Subject: New inspection vehicle for our harbour and offshore teams

Hello,

We inspect ship hulls, quay walls and offshore steelwork, and bring back small objects. Our present vehicles only work upright. We need a tethered electric inspection ROV with a gripper that can face a wall, look straight down or work upside down under a hull, and stay there. We expect to take 20 a year.

It works in sea water down to 500 m and should hold station head-on in a 1 m/s current. The gripper must carry 5 kg in any attitude, open to 100 mm at the tips, grip with 140 N there, and turn about its own axis without limit at 5 N m. The pilot needs light, a close and a wide view, and 50° of camera tilt up and down. We also measure cathodic potential.

Mass in air is to be 60 kg. Our launch frame takes 1,100 mm in length with the gripper shut, 720 mm in width and 660 mm in height, not counting the tether and its end fitting.

The surface unit gives 400 V DC and 4.4 kW through our 14 mm tether, which also has a fibre and an aramid braid. We lift by the tether's end: the crane latch closes on a neck 28 mm across and 10 mm wide, under a 34 mm head. Allow for a snatch of 2,400 N.

Build cost should stay under €60,000 each. The vehicles will be built by a subsea workshop with general machining, fabrication, composites, electronics and a test tank. It buys castings, mouldings, forgings, printed parts, rubber and coatings from the usual suppliers.

Please show us where a target can't be met.

Regards,
Head of underwater operations

**Design reasoning**

**Staying where it is pointed**

A vehicle that works nose down and inverted can't have much weight low and much foam high, because it would always try to right itself. I aim for a centre of buoyancy about 10 mm above the centre of mass. At 70 kg that rights with 70 × 9.81 × 0.01 = 7 N m, which the thrusters can easily overcome. Both floats are therefore thick, one above and one below.

The harder case is the load. 5 kg in the jaws, 0.5 m ahead of the centre of mass, pitches the vehicle with 25 N m.

**Eight thrusters rather than six**

Six thrusters, four level and two upright abreast, are lighter. But two upright ones abreast give no pitching moment, so they can't hold the 25 N m. I use eight: four in the top float, leaning 45° on the diagonals, and four level ones below, angled in plan. The upper four give about 4 × 100 N × 0.25 m = 100 N m in pitch, while the lower four cancel the 200 N of surge that comes with it.

Head-on, the lower four give 2 × 100 × (cos 37° + cos 25°) = 341 N. At 1 m/s, a front of 0.36 m² with a drag coefficient of 1 asks ½ × 1,025 × 0.36 = 184 N. That leaves 157 N for the tether's drag, which I can work out once you tell me how much of it hangs in the current.

A propeller of 103 mm runs in a 106 mm duct. The motor's 1.1 N m at 3,000 rpm is 346 W. An ideal jet through that duct would turn this into about 160 N; I count on 100 N.

**Oil in the thrusters, air in the pod**

A dry thruster at 500 m needs a shaft seal for 50 bar, and the sea pushes a 10 mm shaft inward with 78.5 mm² × 5 N/mm² = 393 N, four times the thrust. I fill the thrusters with oil and let a spring-loaded diaphragm keep it just above sea pressure. A plain lip seal then serves, and the housing carries no depth load. A 6000 bearing at the rear takes the thrust both ways, while a 6001 in front slides against a wave washer.

The converters and boards stay in air, in a pod of 6061 with 15 mm walls. The sea loads its roof with 57,700 mm² × 5 N/mm² = 288 kN, so two 28 mm pillars stand under it. A lip on the base sits in a rebate of the lid and props the lid's walls. I estimate 140 N/mm² in the lid at 50 bar; a test at 75 bar must confirm it.

**A gripper without an arm**

An arm would reach past the bow by itself, but each joint needs another sealed, compensated drive, and mass is already short. The vehicle can take any attitude, so it aims the gripper by flying. The gripper lies on the centre line between the lower fore thrusters. Its jaws stand only 206 mm ahead of the cage, which keeps the length inside the frame.

*Roll.* The gearmotor gives 3 N m, less than the 5 asked. A 20:54 gear pair raises it to 8.1 N m before losses, at 22 rpm.

*Grip.* A second motor on the wrist's axis turns a bronze nut on a 5/16-14 Acme rod. When the wrist rolls, this motor follows it, so the wrist needs no slip ring. With 0.85 N m and a friction of 0.15 the rod pushes with about 1 kN. With the jaws shut, the worst position, the links turn that into 1 kN × 22 mm at each jaw, or 220 N at the tips 101 mm out. The screw holds the grip without power.

**The cage and the crane's snatch**

The cage is 25 mm 316 tube: two hoops, four posts and two side rails. A box beam of 60 × 30 × 1.5 mm crosses the upper hoop and carries a 10 mm plate bail. As a simple beam under 2,400 N it bears 301 N m / 3,940 mm³ = 76 N/mm².

Each hoop side takes half the load. As a simple beam between its posts it bends with 142 N m, since the bail stands 20 mm ahead of the box beam. With the 1.5 mm wall of the hoop's ends that would be 230 N/mm², above the yield of about 205. I use 3 mm there, for 138 N/mm². With the tether leaning 17° aft, the same sum gives about 170 N/mm² where the thinner wall begins, 105 mm from the vehicle's middle, and the bail's legs bear about 70 N/mm² before notches.

The tether's braid is potted in a turned 316 grip with the neck that your latch needs, 28 mm across and 10 mm wide under a 34 mm head. Two straps and a swinging block join it to the bail.

**Cameras and lamps**

A tilt bar between the fore posts carries a zoom camera, a wide camera and the potential probe. The zoom camera hangs 60 mm off the axis and asks 0.85 × 9.81 × 0.06 = 0.5 N m; the worm actuator gives 5 N m and holds without a brake. Two 30 W lamps are toed in 15° and dipped 12°, towards the jaws.

**Power and cables**

Two 3 kW converters make 48 V for four thrusters each, and a third makes 24 V for everything else. Each thruster has its own fuse and data line, so a flooded one takes no other with it. The tether enters the pod's base, so the lid carries 48 V at most. Sixteen wet-mate sockets on the lid take the cables, of which the thrusters' are tied to the cage. The tilt bar's cables hang in loose bights.

**Twenty a year, without moulds**

Titanium would need less protection from the sea. The cost aim leads me to 316 and 6061, the latter mostly anodised or painted, with zinc anodes and rubber liners between the aluminium cases and their steel cradles. It also leads me away from moulds:

- The floats are routed from foam of 360 kg/m³, which crushes at 90 bar. The two large ones are hollowed from below and have threaded inserts bonded in.
- Ducts and propellers, 160 of each a year, are sintered in PA12. This leaves the blades and the inlet's curve free.
- Cage tubes are bent or sawn. Brackets and plates are laser-cut, which makes their slanted edges free.
- Housings, shafts and caps are turned, with seal lands and bearing seats cut in one chucking where they must agree. The pod is milled.

Motors, drives, cameras, the actuator, connectors, bearings and seals are bought.

**Assembly and service**

The pedestals and the pod go on the bottom float, and the cage is lowered over them. Lower thrusters, gripper, compass, tilt bar, lamps and upper thrusters follow. The top float goes on last, on four M6 bolts in sleeves that keep the squeeze off the foam, and then the lift link. Two hose clamps, a plug and the cable's ties hold a thruster; the upper ones come out once the top float is off. Trim weights go behind plates on the floats' flanks.

**Check against the brief**

- Mass 60 kg: missed. I estimate 69 kg with oil and cables. Getting nearer would take a titanium cage and less foam to carry it, at a saving and a cost still to be worked out. Before release I need to know whether your teams can work with 69 kg instead.
- Launch frame: met, at 994 mm long, 646 mm wide and 598 mm high to the top of the bail, or 636 mm with the swinging block.
- 500 m: to be tested, the pod's lid first.
- Any attitude with 5 kg, and 1 m/s: to be tested, since both rest on 100 N a thruster, and the second on the tether's drag too.
- Opening of 100 mm: met, with 120 mm.
- 140 N at the tips: to be tested; 220 N before losses in seals and pins.
- Endless roll: met. Its 5 N m: to be tested, with 8.1 N m before losses.
- Light, close and wide view, cathodic potential: lamps, both cameras and the probe are fitted; picture and readings are to be tried in the tank.
- Camera tilt of 50°: ±60° by layout. To be tested on the welded cage, because the zoom camera passes its neighbours by only about 6 mm.
- 4.4 kW: to be tested. Eight thrusters at 8 A and 48 V take 3,072 W and the 24 V side at most 288 W, which leaves 1 kW for losses. At the 10 A that each may draw for seconds, only 270 W remain. I need your tether's resistance to work out the losses; if they exceed that, the drives need a common current limit, which isn't in the model yet.
- Snatch of 2,400 N: to be proof-tested, also with the tether leaning aft and sideways.
- €60,000: not costed. Before release it needs prices for the bought units and the workshop's hours. The metals chosen and the lack of moulds serve it.

The small righting moment has a price. Without power, a load in the jaws tips the vehicle, and 5 kg sinks it. This stays open: can your teams haul it up by the tether, or must the jaws get a release that works without power? The wrist has no brake and is held by its motor. Foam density varies, so each vehicle needs a final trim in the tank.

design.py (build123d, millimetres) builds the pieces and their assembly, and ends with product, the parts list, where each made piece names the folder of its shop programs. Its other words: bodies: what moves as one, the first standing still; joins: how the copies of a body hold; joints: a tree, each at 0 in the pose drawn; loops: pins that close a linkage; couples: gears, screws, belts and cables; cables: drawn only; order: each copy with the way it comes from, and how far; show: about six seconds of the product at work; yearly: how many are made in a year; spec: the ratings, loads, sizes and flows of such a product; drives: what moves each axis; tools: tool points with their payload; balances: it walks, flies, swims or balances. Part 1 of 4:

FILE: design.py
"""Eight-thruster inspection ROV with a rolling gripper. x forward, y to port, z up."""

import math
from functools import cache

from build123d import *


# ---- Cage: welded 316 tube
TUBE_D, TUBE_WALL = 25, 1.5
THIN_WALL, THICK_WALL, SPLICE_X = 1, 3, 105  # lower hoop, rails, pedestals and tilt bar; the upper hoop's sides, which carry the lifting beam, and their ends
TUBE_R = TUBE_D / 2
HOOP_X, HOOP_Y, HOOP_BEND = 384, 305, 75  # centre line: points of bow and stern, sides, bend radius
BOW_ANGLE = 15
LOW_Z, RAIL_Z, HIGH_Z = 59, 338, 434  # lower hoop, side rails, upper hoop
POST_X = 224
COPE_BACK = 5  # a coped end stops this far short of the other tube's axis
VENT_D, HOOP_VENT_X, HOOP_AIR_X, VENT_BACK = 4, 100, 25, 45  # the tubes flood through these, and lose their air
PLATE_T, ARM_T = 6, 5
BEAM_X, BEAM_W, BEAM_H, BEAM_WALL, BEAM_CORNER = 34, 30, 60, 1.5, 3  # box tube across the upper hoop
BEAM_END, BEAM_TOP = HOOP_Y - COPE_BACK, BEAM_H - TUBE_R  # its top is measured from the hoop's axis
BEAM_CAP_T, BEAM_VENT_D, BEAM_VENT_Y = 2, 8, 260
BAIL_X, BAIL_TOP, BAIL_PIN_Z, BAIL_W = 54, 598, 577, 132
BAIL_T, BAIL_LEG = 10, 30  # each leg bears under 100 N/mm2 in a snatch along the link, and stays clear of the foam
BAIL_FOOT_Z, BAIL_TIE, BAIL_CORNER = 507, 10, 15  # under the deck a bar joins the legs
GUSSET_T, GUSSET_Y, GUSSET_TOP, GUSSET_RIM = 4, 54, 527, 8
BOLT_X, BOLT_Y = 265, 88  # the four bolts of the top float
TAB_XS, TAB_W, TAB_T, TAB_SCREW_Z = (-238, 0, 238), 24, 3, 24
POINT_TAB_W = (60, 30)  # at the hoop, and round the screw
TAB_GAP, TAB_SLOT = 1.6, (12, 7)  # a washer fills the gap once the cage is on; the slot takes up what welding has drawn
CRADLE_L, CRADLE_W, CRADLE_H, CRADLE_T = 76, 34, 12, 2
CLAMP_PITCH, CLAMP_W, CLAMP_T = 54, 9, 0.6  # hose clamps
LINER_L, LINER_T = 72, 1  # shrunk on, to keep aluminium cases off the stainless cradles and clamps
CAGE_ANODE_Y = 45  # under the aft end plate
TIE_W, TIE_T, RAIL_TIE_XS = 4.8, 1.2, (-105, -15, 75)
HOOP_TIES, POST_TIES, LOOP_RISE = [(-118, 5), (-92, 5), (85, 35)], [(POST_X, 170), (-POST_X, 245)], 17.5  # x and lean inboard; x and z; from tube to cable
TETHER_TIE_X, TETHER_TIE_Y, TIE_NOTCH = 45, 105, (8, 3)  # where the tether is tied to the lower hoop
BLUE_D, BLACK_D, RAIL_CABLES = 9, 7, [(-2, 17.5), (-13, 13)]  # where two thruster cables lie on a rail: outboard, up
PEDESTAL_D, FOOT_D, FOOT_T, FOOT_PITCH = 32, 62, 3, 46

# ---- Floats: closed-cell PVC buoyancy foam of 360 kg/m3, which crushes at 90 bar and is sold for 500 m
FLOAT_X, FLOAT_Y, FLOAT_CORNER, FLOAT_POINT = 390, 315, 80, 150
TOP_Z, DECK_Z = HIGH_Z + TUBE_R + PLATE_T, 549  # underside and deck of the top float
TOP_H = DECK_Z - TOP_Z
DECK_T, TOP_RIM, HOLLOW_X, BOLT_BOSS_D = 45, 22, -135, 38  # the underside is hollow aft of this x
THIN_DECK, THIN_AFT, THIN_BAY_Y = 20, -325, 54  # beside the aft tunnels the deck is thinner, so that the stern lifts no more than it carries
WELL, WELL_OUT = (230, 140), 62  # room under a tunnel, and how far outward its middle lies
DECK_EDGE, UNDER_EDGE = 12, 5
DECK_FALLS = [(180, 300, 120), (45, 290, 800), (-45, 290, 800)]  # it rounds down to the stern and the bow corners: heading, from, radius
TUNNEL_X, TUNNEL_Y, TUNNEL_D, TUNNEL_LEAN = 157, 133, 136, 45
NOTCH = [(-38, 212, 44), (-104, 330, 44), (-40, 330, 44)]  # sonar notch, round three circles
NOTCH_WALL = [(HOLLOW_X, 182, 20), (-153, FLOAT_Y - TOP_RIM, 12)]
BAIL_SLOT = (BAIL_T + 6, BAIL_W + 12)
GUSSET_SLOT, GUSSET_SLOT_X, BEAM_BED = (64, 20), 39, (42, 2 * HOOP_Y)  # room for the gussets and the beam
SOCKET_XS, SOCKET_D, COVER_D, COVER_PCD = (305, -197), 70, 104, 86
SOCKET_DEPTH, SOCKET_DRAIN = THIN_DECK + 1, 20
SLEEVE_D, SLEEVE_L, SLEEVE_FLANGE, SLEEVE_LIP, SLEEVE_WELL, SLEEVE_RELIEF = 16, 84, 26, 4, 28, 55
LEDGE_Z, FLOOR_Z, FLOOR_INSET, FLOOR_EDGE = LOW_Z - TUBE_R, 72, 25, 8
KEEL_Y, KEEL_Z, SKID_Y, SKID_H, STEP_R, POINT_X = 40, 9, 275, 18, 8, 382  # underside of the bottom float, and the flats on its points
BELLY_X, BELLY_INSET = -80, 30  # from here to near the bow the channels are filled down to the keel, to carry the gripper
BILGE_INSET, BILGE_FORE, BILGE_Y, BILGE_Z = 40, -104, 270, 58  # the stern of the bottom float is hollow
SIDE_BILGE, SIDE_BILGE_AT = (130, 118), (-27, -186)  # and so much of its starboard side as evens out the sonar notch
POD_BILGE = (-30, 90)  # forward of BILGE_FORE it is hollow under the pod as far as this x and y, so that the pod's walls there stand on solid foam
BILGE_PIER, BILGE_BOSS_D = (-211, -159, 166), 34  # it stays solid under the aft pedestals (from x, to x, from y) and round the pod's inserts
BILGE_VENT_D, BILGE_VENTS = 10, [(-245, 220), (-124, 222)]  # let the air out through the floor
BALLAST, BALLAST_CORNER, BALLAST_PITCH, BALLAST_PLAY = (70, 90, 10), 10, 56, 0.2  # a plate low in the starboard quarter
BALLAST_AT = (BILGE_VENTS[0][0], -BILGE_VENTS[0][1], 48)  # the roof of its pocket, under an air hole
SCUPPER, SCUPPER_X = (84, 250), -274  # an opening in the floor between the aft thrusters
SIDE_L, SIDE_H, SIDE_T, SIDE_PITCH = 194, 41, 5, 165  # side plates
SIDE_TOP_X, SIDE_TOP_Z, SIDE_LOW_X, SIDE_LOW_Z = 136, 492, 112, 26
DRAIN_X, DRAIN_W, DRAIN_DEPTH, DRAIN_H = 55, 7, 4, 22
WEIGHT, POCKET_R = (116, 26, 10), 16  # a pocket with round ends behind each side plate takes one; the fore pockets are filled when the gripper is taken off
NOSE_FLOAT, NOSE_FLOAT_H, NOSE_FLOAT_HOLES = [(114, 48), (278, 48), (278, 64), (140, 150), (114, 150)], 76, [(140, 110), (215, 75)]
NOSE_FLOAT_SEAMS = (24, NOSE_FLOAT_H - 26)
TRIM_FLOAT, TRIM_FLOAT_AT, TRIM_FLOAT_PITCH = (150, 48, 22), (-138, 259), 100
STAY_D, STAY_HOLE = 10, 10.5  # tubes round the screws of pod and small floats, so that they are tightened against their inserts
SPARE_INSERT = (300, 150)  # for tools
SMALL_INSERT, LARGE_INSERT = (5, 9, 14), (6, 12, 20)  # thread, hole, length

# ---- Thruster: stations are measured from the duct's exit toward the tail
DUCT_D, DUCT_BORE, DUCT_L, PROP_D, PROP_PITCH, BLADES = 120, 106, 60, 103, 100, 4
BODY_D, THRUSTER_L = 56, 275
HUB_S, HUB_L, HUB_D, DRIVE_PIN_S = 13, 28, 28, 39
NOSE_S, NOSE_FACE, NOSE_PILOT, NOSE_PCD = 43, 5, 28, 37
HOUSING_S, TAIL_S, TAIL_SPIGOT = 84, 225, 14
CAP_THREAD, CAP_PITCH, SEAL_BORE = 50, 1, 51
SHAFT_D, FRONT_BEARING_S, REAR_BEARING_S = 10, 55, 158
WAVE_WASHER = (23, 27.6, 0.3, 1.4)  # bore, outside, thickness, fitted height
STATOR_S, STATOR_D, STATOR_L, ROTOR_BORE = 108, 48, 40, 16
WEB_S, DRIVE_BORE, DRIVE_PITCH, LEAD_R = 156, 42, 34, 17.5
RETAINER_S, RETAINER_T, PINCH = REAR_BEARING_S + 8, 3, 0.05  # the rear bearing stands this proud of the web, under its plate
DRIVE_S, DRIVE_H = RETAINER_S + RETAINER_T, 16
BOOT_S, BOOT_L, BOOT_SEAT = 198, 50, 26
FILL_SEAT = 25  # seat of the oil screw
CYLINDER_D, PISTON_D, PISTON_L, RIM_D, RIM_T, SLIP_T = 36, 30, 15, 48, 1.6, 1  # oil compensator; its diaphragm's rim as squeezed, and the slip washer on it
TAIL_VENT_D, TAIL_VENT_S = 4, 264  # the sea's way in, and a pin spanner's
TIP_ANODE = (24, 5)
SPRING_D, SPRING_WIRE, SPRING_L = 18, 1.2, 42
UPPER_SINK = 30  # an upper duct's exit lies this far down its tunnel
LOWER_Z, LOWER_MOUNT_S = 168, 150
LOWER_FORE, LOWER_AFT = (104, 276, -37, 35), (-321, 139, 25, 50)  # port side: duct exit x and y, the tail's heading, the boot's lean

# ---- Pod
POD = [(-200, -105), (50, -105), (80, -75), (80, 75), (50, 105), (-200, 105)]
POD_CORNER, POD_FLANGE, POD_FLANGE_T = 22, 16, 9
POD_WALL, ROOM_CORNER, LID_CORNER = 15, 10, 25  # for 50 bar, tested at 75; the inside corners of base and lid
LIP_W, LIP_H, LIP_LEAD, LIP_PLAY, REBATE_H = 3.5, 3, 0.5, 0.1, 3.5  # a lip on the base stands in a rebate of the lid, and props its walls against the sea
POD_BASE_H, POD_LID_H = 59, 97
POD_SPLIT = FLOOR_Z + POD_BASE_H
POD_TOP = POD_SPLIT + POD_LID_H
POD_SCREW_OUT, POD_SCREW_PITCH = 8.5, 42
POD_AFT, POD_FORE, POD_Y = POD[0][0], POD[2][0], POD[4][1]
POD_SCREWS = [(x, s * y) for s in (-1, 1) for x, y in [
    *[(-186 + k * POD_SCREW_PITCH, POD_Y + POD_SCREW_OUT) for k in range(6)], (71, 96),
    (POD_FORE + POD_SCREW_OUT, 21), (POD_AFT - POD_SCREW_OUT, 21), (POD_AFT - POD_SCREW_OUT, 63)]]
POD_BOLTS = [(x, s * y) for s in (-1, 1) for x, y in [(POD_FORE + POD_SCREW_OUT, 60), (POD_AFT - POD_SCREW_OUT, 82)]]
PILLARS, PILLAR_D = [(-122, 0), (-40, 0)], 28  # carry the roof against 50 bar
GROOVE_W, GROOVE_H, CORD = 4, 2.3, 3
PORT_XS, PORT_Y, PLUG_L = [-170 + 31 * k for k in range(8)], 56, 38
UNF_7_16, UNF_5_8, SOCKET_L = (11.11, 1.27), (15.88, 1.41), 12  # bulkhead connector threads, 7/16-20 and 5/8-18 UNF, and their length
AFT_PORT_Z, AFT_PORT_Y, ANODE_Y, ANODE_Z, ANODE_TAP = 180, 44, 42, 98, 10
TETHER_Z, TETHER_PLUG_L = 98, 75  # the tether enters the base, so that the lid carries no more than 48 V
EARTH_AT, BOND_AT, LID_BOND_AT, FLOOR_TAP = (-174, -42), (-174, 42), (-166, -22), 9
LEAK_PROBE, LEAK_PROBE_AT = (10, 16, 4), (-30, 70)
BUS_CONVERTER, BUS_CONVERTER_AT = (117, 61, 13), [(-106, -56), (-106, 56)]  # full bricks
BRICK, BRICK_AT, MUX, MUX_AT = (58, 37, 13), (14, 46), (70, 56, 16), (13, -34)
TRAY_POSTS, TRAY_RISE, TRAY_T = [(x, y) for x in (-172, -40) for y in (-82, 82)] + [(54, 0)], 20, 2
TRAY_SLOT, TRAY_SLOTS = (44, 18), [(-168, 0), (-192, 14), (-81, 0), (10, -85), (10, 85)]  # cable ways
FUSE, FUSE_Z, HOLDER, HOLDER_T = (5.2, 20), 9.5, (28, 10, 11.5), 3
HOLDERS_AT = [(-158, -7), (-158, 7), (10, 9)]  # the 400 V fuses of the bus converters and the brick
BOARD_T, BOARD_RISE, BOARD_INSET = 1.6, 8, 5
POWER_BOARD, POWER_BOARD_AT = (124, 66), [(-108, -50), (-108, 50)]
CONTROL_BOARD, CONTROL_BOARD_AT = (72, 144), (12, 0)
SUPPLY_PLUG, THRUSTER_PLUGS, DATA_PLUG_AT = (0, 16), [(x, -16) for x in (-39, -13, 13, 39)], (-56, 0)  # power board
CONTROL_PLUGS = {
    "supply": (2, 62), "leak": (-16, 62), "multiplexer": (0, -61), "depth": (-30, -28), "starboard data": (-30, -13), "port data": (-30, 13),
    "port lamp": (-29, 45), "tilt": (-16, 45), "gripper": (23, 45), "compass": (1, 45), "starboard lamp": (-29, -45), "zoom": (-14, -45), "wide": (4, -45), "probe": (22, -45)}

# ---- Cameras, lamps, compass
TILT_Z, TILT_POSE, TILT_RANGE = 314, 11, 60
TILT_WALL_Y, TILT_PITCH, TILT_CASE_D, TILT_BRACKET_W = HOOP_Y - TUBE_R - PLATE_T, 46, 60, 22
TILT_BEARING_L, ACTUATOR_L, TILT_PIN_Y = 22, 44, 226
TILT_BAR_Y = (-280, 240)
ZOOM_CAMERA = (76, -52, 100, -90)  # diameter, rear, front, y; it swings midway between the lower fore thruster and the compass can
HOOD_SLOTS, HOOD_SLOT = 6, (20, 4)
WIDE_CAMERA = (50, -40, 78, -130)
PROBE = (36, -40, 128, -79)
LAMP_AT, LAMP_TOE, LAMP_DIP = (246, 225, 281), 15, 12  # the port lamp's rear; both look in and down, at the jaws
LAMP_D, LAMP_L, LAMP_NECK = 80, 92, 48
LAMP_SCREWS, LAMP_TAP, LAMP_BRACKET_T, LAMP_BRACKET_RIM = (6, 19), 11, 4, 7
NECK_FLATS, NECK_FLAT_L = 44, 27
LAMP_THREAD, LAMP_THREAD_PITCH, BEZEL_Z, LED_Z, LED_PITCH = 70, 1.5, 54, 54, 32
GLASS_D, GLASS_T, GLASS_Z = 63, 17, 68.5
WINDOW_D, LAND_D, GASKET_T, CUSHION_T = 46, 56, 0.5, 1
LAMP_FACE = GLASS_Z - 1.5
BEZEL_PINS = (4, 3, 21)  # holes for a hook spanner: diameter, depth, place
CAN_D, CAN_X, CAN_L, CAN_END, IMU_PITCH = 100, 228, 84, 11, 44
CAN_BORE, CAN_ANODE_AT, CAN_VENT_AT = 92, (-38, 0), (21, 0)

# ---- Gripper: stations are x in the vehicle
GRIP_Z, GRIP_DROP = 119, 13.5  # wrist axis; the motor tube's axis lies lower
GRIP_D, GRIP_BORE, GRIP_REAR, GRIP_FRONT = 92, 85, 118, 322
GRIP_BED_Z = GRIP_Z - GRIP_DROP - GRIP_D / 2 - 0.5
SPIGOT_L, SPIGOT_SCREW, HEAD_SINK, CAP_T, COVER_T = 20, 7, 0.3, 6, 8
MOUTH_STEP, MOUTH_L = 1, 10.5  # the bores are wider as far as their screw holes, which the O-rings pass untouched
MOUTH_D = GRIP_BORE + MOUTH_STEP
MOTOR_X, MOTOR_PLATE_T, MOTOR_PCD, MOTOR_BOSS, SPACER_L, SPACERS = 256, 6, 28, 22, 40, [(22, -30), (22, 30)]
GEARBOXES = (33, 39.5)  # lengths, grip and roll
MODULE, PINION_TEETH, WHEEL_TEETH, GEAR_W, BACKLASH = 1, 20, 54, 8, 0.08
GEAR_CENTRES = MODULE * (PINION_TEETH + WHEEL_TEETH) / 2
GEAR_X, WRIST_X, WRIST_END, WHEEL_PCD = 263, 287, 428, 34
COVER_X = GRIP_FRONT - SPIGOT_L
SNOUT_SPIGOT, SNOUT_FLANGE, SNOUT_D, SNOUT_END, SNOUT_PCD, SNOUT_ANGLES = 46, 66, 40, 408, 56, (45, 120, 240, 315)
WRIST_BEARINGS, WRIST_SEAL_X, ROD_RING_XS, CAVITY_X = (304, 385), 396, (402, 408), 380
ROD_THREAD, ROD_LEAD = 7.94, 1.814  # 5/16-14 Acme, 29 degrees
ROD_D, ROD_X, ROD_THREAD_L, NUT_END, STROKE = 12, 330, 54, 351, 33
HEAD_X, HEAD_D, HEAD_W, HEAD_H = 410, 44, 25, 30
PINCH_Y, PINCH_Z, PINCH_SEAT, PINCH_WELL = 10.5, 8, 13, 10  # two M5 screws close the head's collar: off the axis, from its rear, their seats and counterbores
PINCH_SLIT, PINCH_NOTCH = 3, 5.2  # they lie in notches of the wrist
HEAD_GROOVES, HEAD_SEAT, BUTTON = (4, 10), 20, (20, 12)  # the seat of a button anode, from the axis, and its size
BUTTON_Z, BUTTON_TAP = 22, 12
PIVOT_X, PIVOT_D, ROD_PIN_X, PIN_D = 499, 8, 466, 8
JAW_L, JAW_T, JAW_HUB, JAW_EAR, JAW_HOLES = 101, 12, 13, (-3, 40), [(17, 22), (41, 25), (64, 25)]
JAW_BUSH_D, JAW_BUSH_L, FORK_W = 10, 5.5, JAW_T + 0.5
OVERTRAVEL = 0.8  # the jaws meet this far before the rod's pin ends its slot
STORE_D, STORE_BORE, STORE_L, STORE_NECK, STORE_PISTON_L = 27, 24, 110, 16, 12  # the gripper's two oil compensators
STORE_THREAD, STEM_SEAL = (12, 1.5), (12.7, 18, 1.5)  # M12 x 1.5 and its bonded seal
STORE_SPRING_D, STORE_SPRING_WIRE, STORE_SPRING_L = 22.5, 1.5, 64  # as filled: 35 ml can come in, which is 80 K with the jaws open, and 28 ml go out
HOME_SWITCH, HOME_SWITCH_L = (22, 180), 25  # radius and angle about the wrist
LINK_T, LINK_W, LINK_Y = 3, 13, 13
OUTER_LINK_Y = LINK_Y + LINK_T + 0.3
LINK_L = math.hypot(PIVOT_X + JAW_EAR[0] - ROD_PIN_X, JAW_EAR[1])
SADDLE_X, SADDLE, SADDLE_BOLTS = 303, (118, 53, 46), [(dx, y) for dx in (-12, 12) for y in (-52.5, 52.5)]
CAP_LEDGE, CAP_CHAMFER, CAP_NOTCH = 28, 22, 13  # the cap's corners are cut off, and its screws lie in notches
SADDLE_Z = GRIP_Z - GRIP_DROP - 0.5 - SADDLE[1]

# ---- Lift link
BLOCK, BLOCK_Z, SWIVEL_Z, SWIVEL_POSE = 28, 562, 622, 17
BLOCK_FORK, BLOCK_LUG, LUG_HOLE = (32, 36, 44), (25, 54, 8), 6  # its wider foot; the lug for a safety line: forward, up, radius
STRAP_T, STRAP_L, LINK_PLAY = 4, 104, 1
BLOCK_SLOT = (BAIL_T + 2 * LINK_PLAY, BAIL_TOP + 3 - BLOCK_Z)  # width, and depth to the centre of its round end
TETHER_D, GRIP_SLEEVE_D, GRIP_SLEEVE = 14, 35, (80, 170)
POTTING = (24, 70)  # the cone is five tether diameters long
TETHER_RISE = TUBE_R + TETHER_D / 2 + 0.5  # above the lower hoop's axis

# Standard parts by thread: pitch, clearance hole, cap head, countersunk head, key, nut flats, lock nut height
PITCH = {3: 0.5, 4: 0.7, 5: 0.8, 6: 1, 8: 1.25, 10: 1.5}
CLEAR = {3: 3.4, 4: 4.5, 5: 5.5, 6: 6.6, 8: 9, 10: 11}
CAP_HEAD = {3: 5.5, 4: 7, 5: 8.5, 6: 10, 8: 13, 10: 16}
SUNK_HEAD = {d: 2.24 * d for d in PITCH}
KEY = {3: 2.5, 4: 3, 5: 4, 6: 5, 8: 6, 10: 8}
NUT = {6: (10, 5.2, 7), 8: (13, 6.8, 9.2), 10: (16, 8.4, 11.4)}
BEARINGS = {6000: (10, 26, 8, 15.1), 6001: (12, 28, 8, 17.1), 6804: (20, 32, 7, 23.8), 6805: (25, 37, 7, 28.8), 6902: (15, 28, 7, 19.2)}

CENTRE_D, CENTRE_DEPTH = 2.5, 2.17  # centre holes of shafts
SEAT_GRIP = 0.02  # bores for outer rings and dowels are this much under size
SEAT_PLAY = 0.01  # and those in which an outer ring slides this much over, H7

UP = (Align.CENTER, Align.CENTER, Align.MIN)
DOWN = (Align.CENTER, Align.CENTER, Align.MAX)
SIDES = (-1, 1)  # starboard, port
CORNERS = [(1, -1), (1, 1), (-1, -1), (-1, 1)]


def sin(degrees):
    return math.sin(math.radians(degrees))


def cos(degrees):
    return math.cos(math.radians(degrees))


def tan(degrees):
    return math.tan(math.radians(degrees))


def ring_of(diameter, angles, centre=(0, 0)):
    return [(centre[0] + diameter / 2 * cos(a), centre[1] + diameter / 2 * sin(a)) for a in angles]


def frame(origin, z, x=None):
    return Plane(origin=origin, z_dir=z, x_dir=x).location


def outline(points, plane=Plane.XY):
    """A polygon; a third number rounds that corner."""
    with BuildSketch(plane) as shape:
        with BuildLine():
            Polyline(*[p[:2] for p in points], close=True)
        make_face()
        for p in points:
            if len(p) > 2:
                fillet(shape.vertices().sort_by_distance((*p[:2], 0))[0], p[2])
    return shape.sketch


def section(points):
    """Half section of a round piece, as (diameter, z) or (diameter, z, corner radius)."""
    return outline([(p[0] / 2, *p[1:]) for p in points], Plane.XZ)


def belt(circles, plane=Plane.XY):
    """The outline that a belt makes round circles (x, y, r), taken anticlockwise."""
    circles = list(circles)
    ways = [math.degrees(math.atan2(b[1] - a[1], b[0] - a[0]) - math.acos((a[2] - b[2]) / math.dist(a[:2], b[:2])))
            for a, b in zip(circles, circles[1:] + circles[:1])]
    with BuildSketch(plane) as shape:
        with BuildLine():
            for k, (x, y, r) in enumerate(circles):
                CenterArc((x, y), r, ways[k - 1], (ways[k] - ways[k - 1]) % 360)
                nx, ny, nr = circles[(k + 1) % len(circles)]
                Line((x + r * cos(ways[k]), y + r * sin(ways[k])), (nx + nr * cos(ways[k]), ny + nr * sin(ways[k])))
        make_face()
    return shape.sketch


def groove(top, floor, z, width):
    """Four points of a section that step into a groove and out again."""
    return [(top, z), (floor, z), (floor, z + width), (top, z + width)]


def bow_x(point, y):
    return point - abs(y) * tan(BOW_ANGLE)


def float_plan(inset=0, z=0):
    point, side = FLOAT_X - inset / cos(BOW_ANGLE), FLOAT_Y - inset
    x, corner, tip = bow_x(point, side), FLOAT_CORNER - inset, FLOAT_POINT - inset
    return outline([(point, 0, tip), (x, side, corner), (-x, side, corner), (-point, 0, tip), (-x, -side, corner), (x, -side, corner)], Plane.XY.offset(z))


def lined(diameter):
    return diameter + 2 * LINER_T


def seat(diameter):
    """From the axis of a cylinder that lies in a cradle to the cradle's back."""
    return CRADLE_H + math.sqrt((diameter / 2) ** 2 - (CRADLE_W / 2 - CRADLE_T) ** 2)


def corner_holes(size, centre=(0, 0)):
    return [(centre[0] + sx * (size[0] / 2 - BOARD_INSET), centre[1] + sy * (size[1] / 2 - BOARD_INSET)) for sx, sy in CORNERS]


def board_holes(size, centre=(0, 0)):
    """The corners, and the middles of the long sides."""
    corners = corner_holes(size, centre)
    return corners + [(centre[0], y) if size[0] > size[1] else (x, centre[1]) for x, y in corners[::3]]


def module_holes(size, centre=(0, 0)):
    return corner_holes(size, centre)[::3]


# ---------------------------------------------------------------- Where things lie

def tunnel_axis(sx, sy):
    return Vector(sx * sin(TUNNEL_LEAN) * cos(45), sy * sin(TUNNEL_LEAN) * sin(45), -cos(TUNNEL_LEAN))


UPPER_MOUNT_S = (DECK_Z - HIGH_Z) / cos(TUNNEL_LEAN) - UPPER_SINK
THRUSTERS, MOUNTS, HANDS = [], [], []  # z along the axis; x toward the cable boot, or toward the cradle
for sx, sy in CORNERS:
    axis, across = tunnel_axis(sx, sy), Vector(-sx, sy, 0).normalized()
    mouth = Vector(sx * TUNNEL_X, sy * TUNNEL_Y, DECK_Z) + axis * UPPER_SINK
    THRUSTERS.append(frame(mouth, axis, across * cos(30) + Vector(-axis.X, -axis.Y, axis.Z) * sin(30)))
    MOUNTS.append(frame(mouth + axis * UPPER_MOUNT_S, axis, across))
    HANDS.append(sx * sy)
for sx, sy in CORNERS:
    x, y, heading, lean = LOWER_FORE if sx > 0 else LOWER_AFT
    axis, outboard = Vector(cos(heading), sy * sin(heading), 0), Vector(-sin(heading), sy * cos(heading), 0)
    mouth = Vector(x, sy * y, LOWER_Z)
    THRUSTERS.append(frame(mouth, axis, outboard * sin(lean) + Vector(0, 0, -cos(lean))))
    MOUNTS.append(frame(mouth + axis * LOWER_MOUNT_S, axis, (0, 0, -1)))
    HANDS.append(-sx * sy)

FEET = [m * frame((LOWER_Z - FLOOR_Z, 0, 0), (-1, 0, 0), (0, 1, 0)) for m in MOUNTS[4:]]
FOOT_BOLTS = [tuple((f * Pos(s * FOOT_PITCH / 2, 0)).position)[:2] for f in FEET for s in SIDES]
NOSE_FLOAT_BOLTS = [(x, s * y) for s in SIDES for x, y in NOSE_FLOAT_HOLES]
TRIM_FLOATS = [(TRIM_FLOAT_AT[0], s * TRIM_FLOAT_AT[1]) for s in SIDES]
TRIM_FLOAT_BOLTS = [(x + s * TRIM_FLOAT_PITCH / 2, y) for x, y in TRIM_FLOATS for s in SIDES]
FLOOR_INSERTS = FOOT_BOLTS + POD_BOLTS + NOSE_FLOAT_BOLTS + TRIM_FLOAT_BOLTS + [(SPARE_INSERT[0], s * SPARE_INSERT[1]) for s in SIDES]
BALLAST_SEAT = Pos(BALLAST_AT) * Rot(180, 0, 0)  # z down
BALLAST_SCREWS = [BALLAST_SEAT * Pos(0, s * BALLAST_PITCH / 2) for s in SIDES]
AIR_HOLES = [(x, s * y) for s in SIDES for x, y in BILGE_VENTS] + [SIDE_BILGE_AT]
SADDLE_INSERTS = [(SADDLE_X + dx, y) for dx, y in SADDLE_BOLTS]
FLOAT_BOLTS = [(sx * BOLT_X, sy * BOLT_Y) for sx, sy in CORNERS]
COVER_SCREWS = [p for x in SOCKET_XS for p in ring_of(COVER_PCD, (0, 90, 180, 270), (x, 0))]
TOP_SIDES = [(sx * SIDE_TOP_X, sy) for sx, sy in CORNERS[:3]]  # the notch takes the place of the fourth
LOW_SIDES = [(sx * SIDE_LOW_X, sy) for sx, sy in CORNERS]
TABS = [(x, s) for s in SIDES for x in TAB_XS]
PORTS = [(x, s * PORT_Y) for s in SIDES for x in PORT_XS]
POD_MODULES = [*[(BUS_CONVERTER, at) for at in BUS_CONVERTER_AT], (BRICK, BRICK_AT), (MUX, MUX_AT)]
MODULE_SCREWS = [p for size, at in POD_MODULES for p in module_holes(size, at)]
BOARD_SCREWS = [p for at in POWER_BOARD_AT for p in board_holes(POWER_BOARD, at)] + board_holes(CONTROL_BOARD, CONTROL_BOARD_AT)
SPIGOT_ANGLES = (0, 120, 240)
LAMPS = [Pos(LAMP_AT[0], s * LAMP_AT[1], LAMP_AT[2]) * Rot(0, 0, -s * LAMP_TOE) * Rot(0, 90 + LAMP_DIP, 0) for s in SIDES]  # z along the beam, x down
LAMP_SHELVES = [lamp * frame(((NECK_FLATS + LAMP_BRACKET_T) / 2, 0, 0), (-s, 0, 0), (0, 0, 1)) for lamp, s in zip(LAMPS, SIDES)]


def on_side(x, side, z):
    """On a float's flank, z outward."""
    return frame((x, side * FLOAT_Y, z), (0, side, 0), (-side, 0, 0))


def on_low_hoop(x, y, heading):
    """z along the tube, y up."""
    return frame((x, y, LOW_Z), (cos(heading), sin(heading), 0), (-sin(heading), cos(heading), 0))


TAB_PLACES = [on_side(x, s, TAB_SCREW_Z) for x, s in TABS] + [frame((s * POINT_X, 0, TAB_SCREW_Z), (s, 0, 0), (0, s, 0)) for s in SIDES[::-1]]
TETHER_TIES = [on_low_hoop(TETHER_TIE_X, -HOOP_Y, 0), *[on_low_hoop(bow_x(HOOP_X, TETHER_TIE_Y), s * TETHER_TIE_Y, 90 + s * BOW_ANGLE) for s in SIDES]]  # x inboard


def radial(diameter, angle, z):
    """On a cylinder about z, pointing outward."""
    return Rot(0, 0, angle) * frame((diameter / 2, 0, z), (1, 0, 0), (0, 0, 1))


# ---------------------------------------------------------------- Floats

def deck_body():
    """The top float's outside, before its openings."""
    with BuildPart() as body:
        extrude(float_plan(), TOP_H)
        for heading, start, radius in DECK_FALLS:
            with BuildSketch(Plane.XZ.rotated((0, 0, heading))):
                with Locations((start, TOP_H - radius)):
                    Rectangle(min(radius, 200), radius + 1, align=(Align.MIN, Align.MIN))
                    Circle(radius, mode=Mode.SUBTRACT)
            extrude(amount=FLOAT_Y + 1, both=True, mode=Mode.SUBTRACT)
        flanks = {e for f in body.faces() if abs(f.normal_at().Z) < 0.01 for e in f.edges()}
        fillet([e for e in flanks if min(v.Z for v in e.vertices()) > 1], DECK_EDGE)
        fillet(body.edges().group_by(Axis.Z)[0], UNDER_EDGE)
    return body.part


def top_hollow():
    """Plan of the hollows under the deck: a well under each tunnel, and the stern, but for its bolts and a wall round the notch."""
    point, side = FLOAT_X - TOP_RIM / cos(BOW_ANGLE), FLOAT_Y - TOP_RIM
    x, corner = -bow_x(point, side), FLOAT_CORNER - TOP_RIM
    with BuildSketch() as plan:
        add(outline([(HOLLOW_X, -side, 12), *NOTCH_WALL, (x, side, corner), (-point, 0, FLOAT_POINT - TOP_RIM), (x, -side, corner)]))
        with Locations(*FLOAT_BOLTS):
            Circle(BOLT_BOSS_D / 2, mode=Mode.SUBTRACT)
        for sx, sy in CORNERS:
            with Locations((sx * (TUNNEL_X + WELL_OUT * cos(45)), sy * (TUNNEL_Y + WELL_OUT * sin(45)))):
                SlotOverall(*WELL, rotation=sx * sy * 45)
    return plan.sketch


def thin_deck():
    """Plan of the deeper hollows: between the aft tunnels, outboard of them, and round the bail and its gussets."""
    point, side, fore = FLOAT_X - TOP_RIM / cos(BOW_ANGLE), FLOAT_Y - TOP_RIM, NOTCH_WALL[1][0]
    x, y = -BOLT_X - TOP_RIM, BOLT_Y + TOP_RIM
    half = [(HOLLOW_X, THIN_BAY_Y, 12), (x, THIN_BAY_Y, 25), (x, y, 20), (TOP_RIM - BOLT_X, y, 20), (fore, y + fore + BOLT_X - TOP_RIM, 20), (fore, side, 12),
            (-bow_x(point, side), side, FLOAT_CORNER - TOP_RIM), (THIN_AFT, (point + THIN_AFT) / tan(BOW_ANGLE), 20)]
    with BuildSketch() as plan:
        add(outline(half + [(x, -y, r) for x, y, r in half[::-1]]))
        with Locations(*[(GUSSET_SLOT_X, s * GUSSET_Y) for s in SIDES]):
            SlotOverall(*GUSSET_SLOT)
        with Locations((BAIL_X, 0)):
            SlotOverall(BAIL_SLOT[1] + 4, BAIL_SLOT[0] + 4, rotation=90)
    return plan.sketch


BEAM_BED_H = HIGH_Z + BEAM_TOP + 2.5 - TOP_Z


def beam_bed():
    with BuildSketch() as plan:
        with Locations((BEAM_X, 0)):
            RectangleRounded(*BEAM_BED, 10)
    return plan.sketch


def weight_pocket(x, side, z):
    """Its plan, half way up. The ends run out to the flank, as a disc cutter leaves them."""
    with BuildSketch(Plane.XY.offset(z)) as plan:
        with Locations((x, side * (FLOAT_Y - WEIGHT[2] + POCKET_R))):
            SlotCenterToCenter(WEIGHT[0] + 1, 2 * POCKET_R)
    return plan.sketch


def drains():
    """Let the water out from behind the upper side plates."""
    with BuildSketch() as plan:
        with Locations(*[(math.copysign(DRAIN_X, x), side * (FLOAT_Y + DRAIN_DEPTH)) for x, side in TOP_SIDES]):
            SlotOverall(4 * DRAIN_DEPTH, DRAIN_W, rotation=90)
    return plan.sketch


@cache
def make_top_float():
    with BuildPart() as top:
        add(deck_body())
        for plan, depth in ((top_hollow(), TOP_H - DECK_T), (thin_deck(), TOP_H - THIN_DECK), (beam_bed(), BEAM_BED_H)):
            extrude(plan, depth, dir=(0, 0, 1), mode=Mode.SUBTRACT)
        with BuildPart(mode=Mode.SUBTRACT):
            for sx, sy in CORNERS:
                with Locations(frame((sx * TUNNEL_X, sy * TUNNEL_Y, TOP_H), tunnel_axis(sx, sy))):
                    Cylinder(TUNNEL_D / 2, 2 * TUNNEL_D + 20)
            split(bisect_by=Plane.XY.offset(TOP_H - DECK_T - 1))
        extrude(belt(NOTCH[::-1]), TOP_H, dir=(0, 0, 1), mode=Mode.SUBTRACT)
        with BuildSketch():
            with Locations((BAIL_X, 0)):
                SlotOverall(BAIL_SLOT[1], BAIL_SLOT[0], rotation=90)
        extrude(amount=TOP_H, mode=Mode.SUBTRACT)
        with Locations(*[(x, 0, TOP_H) for x in SOCKET_XS]):
            CounterBoreHole(SOCKET_DRAIN / 2, SOCKET_D / 2, SOCKET_DEPTH)
        with Locations(*[(x, y, TOP_H) for x, y in FLOAT_BOLTS]):
            CounterBoreHole(SLEEVE_D / 2 + 0.25, SLEEVE_WELL / 2, TOP_H - SLEEVE_L + SLEEVE_LIP)
        with Locations(*[(x, y, TOP_H) for x, y in COVER_SCREWS]):
            Cylinder(SMALL_INSERT[1] / 2, SMALL_INSERT[2] + 3, align=DOWN, mode=Mode.SUBTRACT)
        for x, side in TOP_SIDES:
            extrude(weight_pocket(x, side, SIDE_TOP_Z - TOP_Z), (WEIGHT[1] + 1) / 2, both=True, mode=Mode.SUBTRACT)
            with Locations(*[on_side(x + s * SIDE_PITCH / 2, side, SIDE_TOP_Z - TOP_Z) for s in SIDES]):
                Cylinder(SMALL_INSERT[1] / 2, SMALL_INSERT[2] + 3, align=DOWN, mode=Mode.SUBTRACT)
        extrude(drains(), DRAIN_H, mode=Mode.SUBTRACT)
    return top.part


def tie_notches():
    with BuildSketch(Plane.XY.offset(LEDGE_Z)) as plan:
        for tie in TETHER_TIES:
            inboard = Plane(tie).x_dir
            with Locations((tie.position.X, tie.position.Y)):
                SlotOverall(TUBE_D, TIE_NOTCH[0], rotation=math.degrees(math.atan2(inboard.Y, inboard.X)))
    return plan.sketch


GUTTERS = [s * y for s in SIDES for y in (KEEL_Y + STEP_R, SKID_Y - STEP_R)]  # the channels' round corners run the whole length


def channels():
    """Plan of their flat roofs, between keel and skids: aft of the belly, and at the bow."""
    inner, outer = GUTTERS[2:]
    end, point = FLOAT_X + 10, FLOAT_X - BELLY_INSET / cos(BOW_ANGLE)
    with BuildSketch() as plan:
        add(outline([(-end, inner), (BELLY_X, inner, 10), (BELLY_X, outer, 10), (-end, outer)]))
        add(outline([(bow_x(point, inner), inner, 10), (end, inner), (end, outer), (bow_x(point, outer), outer, 10)]))
        mirror(about=Plane.XZ)
    return plan.sketch


def bilge():
    """Plan of the hollows under the floor."""
    point, (aft, fore, inner) = FLOAT_X - BILGE_INSET / cos(BOW_ANGLE), BILGE_PIER
    port = [(fore, BILGE_Y, 12), (fore, inner, 20), (aft, inner, 20), (aft, BILGE_Y, 12), (-bow_x(point, BILGE_Y), BILGE_Y, 30)]
    starboard = [(-bow_x(point, inner), -inner, 12), (fore, -inner, 20), (fore, -BILGE_Y, 12)]  # this pier runs on to the stern, and holds the ballast
    bay = [(*POD_BILGE, 20), (BILGE_FORE, POD_BILGE[1], 12)]
    with BuildSketch() as plan:
        add(outline([*bay, (BILGE_FORE, BILGE_Y, 12), *port, (-point, 0, FLOAT_POINT - BILGE_INSET), *starboard, (BILGE_FORE, -BILGE_Y, 12), *[(x, -y, r) for x, y, r in bay[::-1]]]))
        with Locations(*POD_BOLTS):
            Circle(BILGE_BOSS_D / 2, mode=Mode.SUBTRACT)
        with Locations(SIDE_BILGE_AT):
            RectangleRounded(*SIDE_BILGE, 20)
    return plan.sketch


def ballast_pocket():
    with BuildSketch() as plan:
        with Locations(BALLAST_AT[:2]):
            RectangleRounded(*BALLAST[:2], BALLAST_CORNER)
        offset(amount=BALLAST_PLAY)
    return plan.sketch


@cache
def make_bottom_float():
    with BuildPart() as bottom:
        extrude(float_plan(), LEDGE_Z)
        fillet(bottom.edges().group_by(Axis.Z)[0], UNDER_EDGE)
        extrude(float_plan(FLOOR_INSET, LEDGE_Z), FLOOR_Z - LEDGE_Z)
        fillet(bottom.edges().group_by(Axis.Z)[-1], FLOOR_EDGE)
        Box(2 * POINT_X, 2 * FLOAT_X, FLOOR_Z, align=UP, mode=Mode.INTERSECT)
        half = [(SKID_Y + 2 * STEP_R, -1), (SKID_Y + 2 * STEP_R, 0), (SKID_Y, 0, STEP_R), (SKID_Y, KEEL_Z)]
        extrude(outline(half + [(-p[0], *p[1:]) for p in half[::-1]], Plane.YZ), FLOAT_X, both=True, mode=Mode.SUBTRACT)  # leaves two skids
        with BuildSketch(Plane.YZ):
            with Locations(*[(y, KEEL_Z) for y in GUTTERS]):
                SlotOverall(2 * (SKID_H - KEEL_Z), 2 * STEP_R, rotation=90)
        extrude(amount=FLOAT_X, both=True, mode=Mode.SUBTRACT)
        extrude(channels(), SKID_H, dir=(0, 0, 1), mode=Mode.SUBTRACT)
        extrude(tie_notches(), -TIE_NOTCH[1], mode=Mode.SUBTRACT)
        extrude(bilge(), BILGE_Z, dir=(0, 0, 1), mode=Mode.SUBTRACT)
        extrude(ballast_pocket(), BALLAST_AT[2], dir=(0, 0, 1), mode=Mode.SUBTRACT)
        with BuildSketch():
            with Locations((SCUPPER_X, 0)):
                RectangleRounded(*SCUPPER, 20)
        extrude(amount=FLOOR_Z, mode=Mode.SUBTRACT)
        with Locations(*[(x, y, FLOOR_Z) for x, y in AIR_HOLES]):
            Hole(BILGE_VENT_D / 2)
        with BuildSketch(Plane.XY.offset(GRIP_BED_Z)):
            with Locations(((GRIP_REAR + GRIP_FRONT) / 2 + 7, 0)):
                RectangleRounded(GRIP_FRONT - GRIP_REAR + 44, 72, 10)  # bed of the gripper
        extrude(amount=FLOOR_Z, mode=Mode.SUBTRACT)
        with BuildSketch(Plane.XY.offset(SADDLE_Z)):
            with Locations((SADDLE_X, 0)):
                RectangleRounded(SADDLE[2] + 8, SADDLE[0] + 8, 10)
        extrude(amount=FLOOR_Z, mode=Mode.SUBTRACT)
        with Locations(*[(x, y, FLOOR_Z) for x, y in FLOOR_INSERTS], *[(x, y, SADDLE_Z) for x, y in SADDLE_INSERTS], *TAB_PLACES):
            Cylinder(LARGE_INSERT[1] / 2, LARGE_INSERT[2] + 3, align=DOWN, mode=Mode.SUBTRACT)
        with Locations(*BALLAST_SCREWS):
            Cylinder(SMALL_INSERT[1] / 2, SMALL_INSERT[2] + 3, align=DOWN, mode=Mode.SUBTRACT)
        for x, side in LOW_SIDES:
            extrude(weight_pocket(x, side, SIDE_LOW_Z), (WEIGHT[1] + 1) / 2, both=True, mode=Mode.SUBTRACT)
            with Locations(*[on_side(x + s * SIDE_PITCH / 2, side, SIDE_LOW_Z) for s in SIDES]):
                Cylinder(SMALL_INSERT[1] / 2, SMALL_INSERT[2] + 3, align=DOWN, mode=Mode.SUBTRACT)
    return bottom.part


@cache
def make_nose_float():
    """Carries the gripper's weight; turned over, it serves on the other side."""
    with BuildPart() as block:
        extrude(outline([(x, y, 7) for x, y in NOSE_FLOAT]), NOSE_FLOAT_H, dir=(0, 0, 1))
        fillet(block.edges().group_by(Axis.Z)[0] + block.edges().group_by(Axis.Z)[-1], 3)
        for z in NOSE_FLOAT_SEAMS:  # seams of its three layers
            with BuildSketch(Plane.XY.offset(z)):
                plan = add(outline([(x, y, 7) for x, y in NOSE_FLOAT]))
                offset(plan, -1.5, mode=Mode.SUBTRACT)
            extrude(amount=2, mode=Mode.SUBTRACT)
        with Locations(*[(x, y, NOSE_FLOAT_H) for x, y in NOSE_FLOAT_HOLES]):
            Hole(STAY_HOLE / 2)
    return block.part


@cache
def make_trim_float():
    with BuildPart() as block:
        with BuildSketch():
            RectangleRounded(*TRIM_FLOAT[:2], 8)
            with GridLocations(TRIM_FLOAT_PITCH, 0, 2, 1):
                Circle(STAY_HOLE / 2, mode=Mode.SUBTRACT)
        extrude(amount=TRIM_FLOAT[2])
        fillet(block.faces().sort_by(Axis.Z)[-1].outer_wire().edges(), 3)
    return block.part


def stay_tube(length):
    with BuildPart() as tube:
        with BuildSketch():
            Circle(STAY_D / 2)
            Circle(STAY_D / 2 - TUBE_WALL, mode=Mode.SUBTRACT)
        extrude(amount=length)
    return tube.part


def make_nose_float_spacer():
    return stay_tube(NOSE_FLOAT_H)


def make_trim_float_spacer():
    return stay_tube(TRIM_FLOAT[2])


def make_pod_spacer():
    return stay_tube(POD_BASE_H - POD_FLANGE_T)


def make_side_plate():
    with BuildPart() as plate:
        with BuildSketch():
            RectangleRounded(SIDE_L, SIDE_H, 3)
        extrude(amount=SIDE_T)
        with Locations(*[(s * SIDE_PITCH / 2, 0, SIDE_T) for s in SIDES]):
            CounterSinkHole(CLEAR[5] / 2, SUNK_HEAD[5] / 2, counter_sink_angle=90)
    return plate.part


def make_trim_weight():
    with BuildPart() as weight:
        with BuildSketch():
            RectangleRounded(*WEIGHT[:2], 6)
        extrude(amount=WEIGHT[2])
    return weight.part


def make_ballast_plate():
    """The air under it leaves through its middle."""
    with BuildPart() as plate:
        with BuildSketch():
            RectangleRounded(*BALLAST[:2], BALLAST_CORNER)
            Circle(BILGE_VENT_D / 2 + 2, mode=Mode.SUBTRACT)
            with GridLocations(0, BALLAST_PITCH, 1, 2):
                Circle(CLEAR[5] / 2, mode=Mode.SUBTRACT)
        extrude(amount=BALLAST[2])
    return plate.part


def make_socket_cover():
    with BuildPart() as cover:
        Cylinder(COVER_D / 2, SIDE_T, align=UP)
        with Locations((0, 0, SIDE_T)):
            Hole(4)  # air vent
            with PolarLocations(COVER_PCD / 2, 4):
                Hole(CLEAR[5] / 2)
    return cover.part


def make_float_sleeve():
    """Takes the bolt's squeeze off the foam."""
    neck = SLEEVE_L - SLEEVE_LIP
    with BuildPart() as sleeve:
        revolve(section([(9, 0), (SLEEVE_D - 2, 0), (SLEEVE_D, 1), (SLEEVE_D, neck), (SLEEVE_FLANGE, neck), (SLEEVE_FLANGE, SLEEVE_L), (CLEAR[6], SLEEVE_L),
                         (CLEAR[6], SLEEVE_RELIEF), (9, SLEEVE_RELIEF)]))
    return sleeve.part

# ---------------------------------------------------------------- Cage

def hoop_bow(start, wall):
    """The bent tube round the bow or the stern, from this x."""
    corner = bow_x(HOOP_X, HOOP_Y)
    with BuildPart() as hoop:
        with BuildLine() as path:
            FilletPolyline((start, -HOOP_Y), (corner, -HOOP_Y), (HOOP_X, 0), (corner, HOOP_Y), (start, HOOP_Y), radius=HOOP_BEND)
        with BuildSketch(Plane((start, -HOOP_Y, 0), z_dir=(1, 0, 0))):
            Circle(TUBE_R)
            Circle(TUBE_R - wall, mode=Mode.SUBTRACT)
        sweep(path=path.line)
    return hoop.part


def make_hoop_half():
    """Two make the lower hoop."""
    with BuildPart() as hoop:
        add(hoop_bow(0, THIN_WALL))
        with Locations(*[(HOOP_VENT_X, s * HOOP_Y, 0) for s in SIDES]):
            with Locations(Rot(90, 0, 0)):
                Cylinder(VENT_D / 2, TUBE_D + 2, mode=Mode.SUBTRACT)
        with Locations(*[(HOOP_AIR_X, s * HOOP_Y, 0) for s in SIDES]):
            Cylinder(VENT_D / 2, TUBE_D + 2, mode=Mode.SUBTRACT)
    return hoop.part


def make_hoop_end():
    """Bow or stern of the upper hoop."""
    with BuildPart() as hoop:
        add(hoop_bow(SPLICE_X, TUBE_WALL))
        with Locations(*[(SPLICE_X + VENT_BACK, s * HOOP_Y, 0) for s in SIDES]):
            Cylinder(VENT_D / 2, TUBE_D + 2, mode=Mode.SUBTRACT)
    return hoop.part


def make_hoop_side():
    """Butt-welded between the upper hoop's ends."""
    return make_ring(TUBE_D - 2 * THICK_WALL, TUBE_D, 2 * SPLICE_X)


def coped_tube(span, wall):
    """Along x, to lie between two tubes whose axes run along z, span apart."""
    with BuildPart() as tube:
        with BuildSketch(Plane.YZ):
            Circle(TUBE_R)
            Circle(TUBE_R - wall, mode=Mode.SUBTRACT)
        extrude(amount=span / 2 - COPE_BACK, both=True)
        with Locations(*[(s * span / 2, 0) for s in SIDES]):
            Cylinder(TUBE_R, TUBE_D + 2, mode=Mode.SUBTRACT)
        with Locations(*[(s * (span / 2 - VENT_BACK), 0) for s in SIDES]):
            Cylinder(VENT_D / 2, TUBE_D + 2, mode=Mode.SUBTRACT)
    return tube.part


def make_post():
    return coped_tube(HIGH_Z - LOW_Z, TUBE_WALL)


def make_side_rail():
    return coped_tube(2 * POST_X, THIN_WALL)


def make_lifting_beam():
    """Spans the upper hoop, and takes a pull fore or aft in torsion. x across the vehicle, y up from the hoop's axis."""
    with BuildPart() as beam:
        with BuildSketch(Plane.YZ):
            with Locations((BEAM_TOP - BEAM_H / 2, 0)):
                RectangleRounded(BEAM_H, BEAM_W, BEAM_CORNER)
                RectangleRounded(BEAM_H - 2 * BEAM_WALL, BEAM_W - 2 * BEAM_WALL, BEAM_CORNER - BEAM_WALL, mode=Mode.SUBTRACT)
        extrude(amount=BEAM_END, both=True)
        with Locations(*[(s * HOOP_Y, 0) for s in SIDES]):
            Cylinder(TUBE_R, BEAM_W, mode=Mode.SUBTRACT)
        with Locations(*[frame((s * BEAM_VENT_Y, BEAM_TOP, 0), (0, 1, 0)) for s in SIDES]):
            Hole(BEAM_VENT_D / 2)
    return beam.part


def make_beam_cap():
    """Shuts the beam's end, down to the hoop."""
    low, w = math.sqrt(TUBE_R**2 - (COPE_BACK - BEAM_CAP_T) ** 2), BEAM_W / 2
    with BuildPart() as cap:
        extrude(outline([(-w, low), (w, low), (w, BEAM_TOP, BEAM_CORNER), (-w, BEAM_TOP, BEAM_CORNER)]), BEAM_CAP_T)
    return cap.part


def make_bail_gusset():
    """Straddles the beam, and holds a foot of the bail in its slot. x forward of the beam, y up from the hoop's axis."""
    w, rim, mid, t = BEAM_W / 2, GUSSET_RIM, BAIL_X - BEAM_X, BAIL_T / 2
    foot, top, fit = BAIL_FOOT_Z - HIGH_Z, GUSSET_TOP - HIGH_Z, 0.1
    with BuildPart() as gusset:
        extrude(outline([
            (w + fit, -TUBE_R), (w + rim, -TUBE_R, 3), (mid + t + rim, BEAM_TOP, 20), (mid + t + rim, top, 3), (mid + t + fit, top), (mid + t + fit, foot), (mid - t - fit, foot), (mid - t - fit, top),
            (mid - t - rim, top, 3), (-w - rim, BEAM_TOP + rim, 10), (-w - rim, -TUBE_R, 3), (-w - fit, -TUBE_R), (-w - fit, BEAM_TOP, BEAM_CORNER), (w + fit, BEAM_TOP, BEAM_CORNER)]), GUSSET_T)
    return gusset.part


def make_bail():
    """Drawn flat, x across the vehicle, y up from the hoop's axis."""
    deck, tip, pin, foot = (z - HIGH_Z for z in (DECK_Z, BAIL_TOP, BAIL_PIN_Z, BAIL_FOOT_Z))
    w, x, y = BAIL_W / 2, BAIL_W / 2 - BAIL_LEG - BAIL_CORNER, foot + BAIL_TIE + BAIL_CORNER
    with BuildPart() as bail:
        with BuildSketch():
            add(outline([(w, foot, 5), (w, deck - 15, 10), (0, tip + 7, 14), (-w, deck - 15, 10), (-w, foot, 5)]))
            with Locations((0, pin)):
                Circle(CLEAR[10] / 2, mode=Mode.SUBTRACT)  # the link's bolt has an eye of its own
            add(belt([(0, pin - 17, 4), (-x, y, BAIL_CORNER), (x, y, BAIL_CORNER)]), mode=Mode.SUBTRACT)
        extrude(amount=BAIL_T)
    return bail.part


def make_end_plate():
    """Lies on the upper hoop's point and takes two bolts of the top float."""
    w, inner, outer = 10, BOLT_Y - 10, BOLT_Y + 10
    half = [(BOLT_X - w, outer, 10), (bow_x(HOOP_X, outer) + 3, outer, 2), (bow_x(HOOP_X, inner) + 3, inner, 2), (BOLT_X + w, inner, 10)]
    with BuildPart() as plate:
        extrude(outline(half[::-1] + [(x, -y, r) for x, y, r in half]), PLATE_T, dir=(0, 0, 1))
        with Locations(*[(BOLT_X, s * BOLT_Y, PLATE_T) for s in SIDES]):
            Hole(3)  # M6
        with Locations(*[(BOLT_X, s * CAGE_ANODE_Y, PLATE_T) for s in SIDES]):
            Hole(2.5)  # M5
    return plate.part


ARM_ROOT = (MOUNTS[1] * Pos(seat(lined(BODY_D)), 0)).position
ARM_L = (HOOP_Y - TUBE_R - ARM_ROOT.Y) / sin(45)


def make_thruster_arm():
    """From an upper cradle's back to the side of the hoop."""
    with BuildPart() as arm:
        extrude(outline([(0, -18), (ARM_L - 24, -24), (ARM_L + 24, 24), (0, 18)]), ARM_T / 2, both=True)
    return arm.part


def tab_under_hoop(out, top_w, low_w):
    """Drawn about its screw; its top edge meets the lower hoop so far outside the tube's axis."""
    top = LOW_Z - math.sqrt(TUBE_R**2 - out**2) - TAB_SCREW_Z
    with BuildPart() as tab:
        with BuildSketch():
            add(outline([(-low_w / 2, -TAB_W / 2, 11), (low_w / 2, -TAB_W / 2, 11), (top_w / 2, top), (-top_w / 2, top)]))
            SlotOverall(*TAB_SLOT, mode=Mode.SUBTRACT)
        extrude(amount=TAB_T)
    return tab.part


def make_float_tab():
    return tab_under_hoop(FLOAT_Y + TAB_GAP - HOOP_Y, TAB_W, TAB_W)


def make_point_tab():
    tip = HOOP_X - HOOP_BEND * (1 / cos(BOW_ANGLE) - 1)
    return tab_under_hoop(POINT_X + TAB_GAP - tip, *POINT_TAB_W)


def make_cradle():
    """A channel on whose edges a thruster, a camera or the compass can lies under two hose clamps."""
    w, t = CRADLE_W / 2, CRADLE_T
    with BuildPart() as cradle:
        extrude(outline([(-w, CRADLE_H), (-w, 0, 2 * t), (w, 0, 2 * t), (w, CRADLE_H), (w - t, CRADLE_H), (w - t, t, t), (t - w, t, t), (t - w, CRADLE_H)], Plane.YZ), CRADLE_L / 2, both=True)
        Cylinder(VENT_D / 2 + 1, 3 * t, mode=Mode.SUBTRACT)
    return cradle.part


PEDESTAL_L = round(LOWER_Z - seat(lined(BODY_D)) - FLOOR_Z - FOOT_T, 2)


def make_pedestal():
    with BuildPart() as pedestal:
        with BuildSketch():
            Circle(PEDESTAL_D / 2)
            Circle(PEDESTAL_D / 2 - THIN_WALL, mode=Mode.SUBTRACT)
        extrude(amount=PEDESTAL_L)
    return pedestal.part


def make_pedestal_foot():
    with BuildPart() as foot:
        with BuildSketch():
            Circle(FOOT_D / 2)
            Circle(10, mode=Mode.SUBTRACT)
            with GridLocations(FOOT_PITCH, 0, 2, 1):
                Circle(CLEAR[6] / 2, mode=Mode.SUBTRACT)
        extrude(amount=FOOT_T)
    return foot.part


def make_tilt_bracket():
    with BuildPart() as bracket:
        with BuildSketch():
            RectangleRounded(TILT_PITCH + 20, TILT_BRACKET_W, 10)
            with GridLocations(TILT_PITCH, 0, 2, 1):
                Circle(CLEAR[6] / 2, mode=Mode.SUBTRACT)
        extrude(amount=PLATE_T)
    return bracket.part


def make_lamp_bracket():
    """The lamp's flat lies on it, and its slant aims the lamp. x along the lamp, y toward the post."""
    shelf = Plane(LAMP_SHELVES[1])
    x, y, _ = shelf.to_local_coords(Axis((POST_X, HOOP_Y, 0), (0, 0, 1)).intersect(shelf))
    rim, root = LAMP_BRACKET_RIM, y - COPE_BACK
    with BuildPart() as bracket:
        with BuildSketch():
            add(outline([(-2 * rim, -2 * rim, rim), (LAMP_SCREWS[1] + rim, -2 * rim, rim), (LAMP_SCREWS[1] + rim, 3 * rim, rim), (x + TUBE_R + 2 * rim, root, 2), (x - TUBE_R - 2, root, 1), (x - TUBE_R - 2, root - 3 * rim, rim)]))
            with Locations((x, y)):
                SlotOverall(TUBE_D + 1.5, TUBE_D, mode=Mode.SUBTRACT)
            with Locations(*[(z, 0) for z in LAMP_SCREWS]):
                Circle(CLEAR[5] / 2, mode=Mode.SUBTRACT)
        extrude(amount=LAMP_BRACKET_T / 2, both=True)
    return bracket.part


# ---------------------------------------------------------------- Thruster

def make_duct():
    bore, outer, hub = DUCT_BORE / 2, DUCT_D / 2, NOSE_PCD / 2 + 4.5
    with BuildPart() as duct:
        with BuildSketch(Plane.XZ):
            with BuildLine():
                Polyline((bore + 3, 0), (bore + 0.5, 0), (bore, 12), (bore, 44))
                TangentArc((bore, 44), (bore + 3, DUCT_L - 1), tangent=(0, 1))
                ThreePointArc((bore + 3, DUCT_L - 1), (bore + 4.6, DUCT_L), (bore + 6, DUCT_L - 1.5))
                ThreePointArc((bore + 6, DUCT_L - 1.5), (outer, 38), (bore + 3, 0))
            make_face()
        revolve()
        with Locations((0, 0, NOSE_S)):
            Cylinder(hub, NOSE_FACE, align=UP)
        for k in range(4):  # arms
            arm = Plane.XZ.rotated((0, 0, 45 + 90 * k))
            extrude(outline([(hub - 5, NOSE_S - 3), (bore + 2, NOSE_S - 2), (bore + 2, NOSE_S + 9), (hub + 3, NOSE_S + 7), (hub + 0.5, NOSE_S + NOSE_FACE), (hub - 5, NOSE_S + NOSE_FACE)], arm), 2, both=True)
        with Locations((0, 0, NOSE_S + NOSE_FACE)):
            Hole(NOSE_PILOT / 2 + 0.15)
            with PolarLocations(NOSE_PCD / 2, 4):
                Hole(CLEAR[3] / 2)
    return duct.part


BLADE = [(11, 22, 4.4, 0), (24, 30, 3.8, 1), (36, 36, 3.2, 4), (46, 33, 2.8, 9), (53, 20, 2.4, 15)]  # radius, chord, thickness, skew
BLADE_EDGE = 1


def propeller():
    with BuildPart() as blade:
        for radius, chord, thick, skew in BLADE:
            slope = math.degrees(math.atan(PROP_PITCH / (2 * math.pi * radius)))
            with BuildSketch(Plane((radius, 0, HUB_L / 2 - 2), x_dir=(0, cos(slope), sin(slope)), z_dir=(1, 0, 0))):
                with BuildLine():
                    back = ThreePointArc((skew - chord / 2, BLADE_EDGE / 2), (skew, thick / 2), (skew + chord / 2, BLADE_EDGE / 2))
                    face = mirror(back, Plane.XZ).edge()
                    Line(back @ 0, face @ 0)
                    Line(back @ 1, face @ 1)
                make_face()
        loft()
        Cylinder(PROP_D / 2, HUB_L, align=UP, mode=Mode.INTERSECT)
    with BuildPart() as prop:
        revolve(section([(0, 0), (HUB_D - 8, 0), (HUB_D, 9, 12), (HUB_D, HUB_L), (0, HUB_L)]))
        with PolarLocations(0, BLADES):
            add(blade.part)
        Cylinder(SHAFT_D / 2 + 0.15, HUB_L, align=UP, mode=Mode.SUBTRACT)
        with Locations((0, 0, DRIVE_PIN_S - HUB_S - 1.5)):
            Box(21, 3.2, HUB_L, align=UP, mode=Mode.SUBTRACT)  # takes the drive pin
    return prop.part


def make_right_propeller():
    return propeller()


def make_left_propeller():
    return mirror(propeller(), Plane.XZ)


def make_thruster_nose():
    """The front bearing slides in it, against a wave washer."""
    shoulder, bearing, bore = HOUSING_S - NOSE_S, FRONT_BEARING_S - NOSE_S, BEARINGS[6001][1] + SEAT_PLAY
    floor = bearing - WAVE_WASHER[3]
    with BuildPart() as nose:
        revolve(section([
            (18, 0), (NOSE_PILOT - 1, 0), (NOSE_PILOT, 0.5), (NOSE_PILOT, NOSE_FACE), (NOSE_PCD + 9, NOSE_FACE), (BODY_D, 30), (BODY_D, shoulder - 0.5), (BODY_D - 1, shoulder),
            (SEAL_BORE - 0.05, shoulder), *groove(SEAL_BORE - 0.05, SEAL_BORE - 3.2, shoulder + 2, 2.65), (SEAL_BORE - 0.05, shoulder + 7),
            (CAP_THREAD - 1.6, shoulder + 7), (CAP_THREAD - 1.6, shoulder + 9), (CAP_THREAD, shoulder + 9), (CAP_THREAD, shoulder + 15), (CAP_THREAD - 2, shoulder + 16),
            (42, shoulder + 16), (42, 29), (30, bearing + 11), (bore, bearing + 9), (bore, floor), (22.8, floor), (22, floor - 1), (22, 2), (18, 2)]))
        with Locations(frame((0, 0, NOSE_FACE), (0, 0, -1), (1, 0, 0))):
            with PolarLocations(NOSE_PCD / 2, 4):
                Cylinder(1.5, 10, align=DOWN, mode=Mode.SUBTRACT)  # M3
    return nose.part
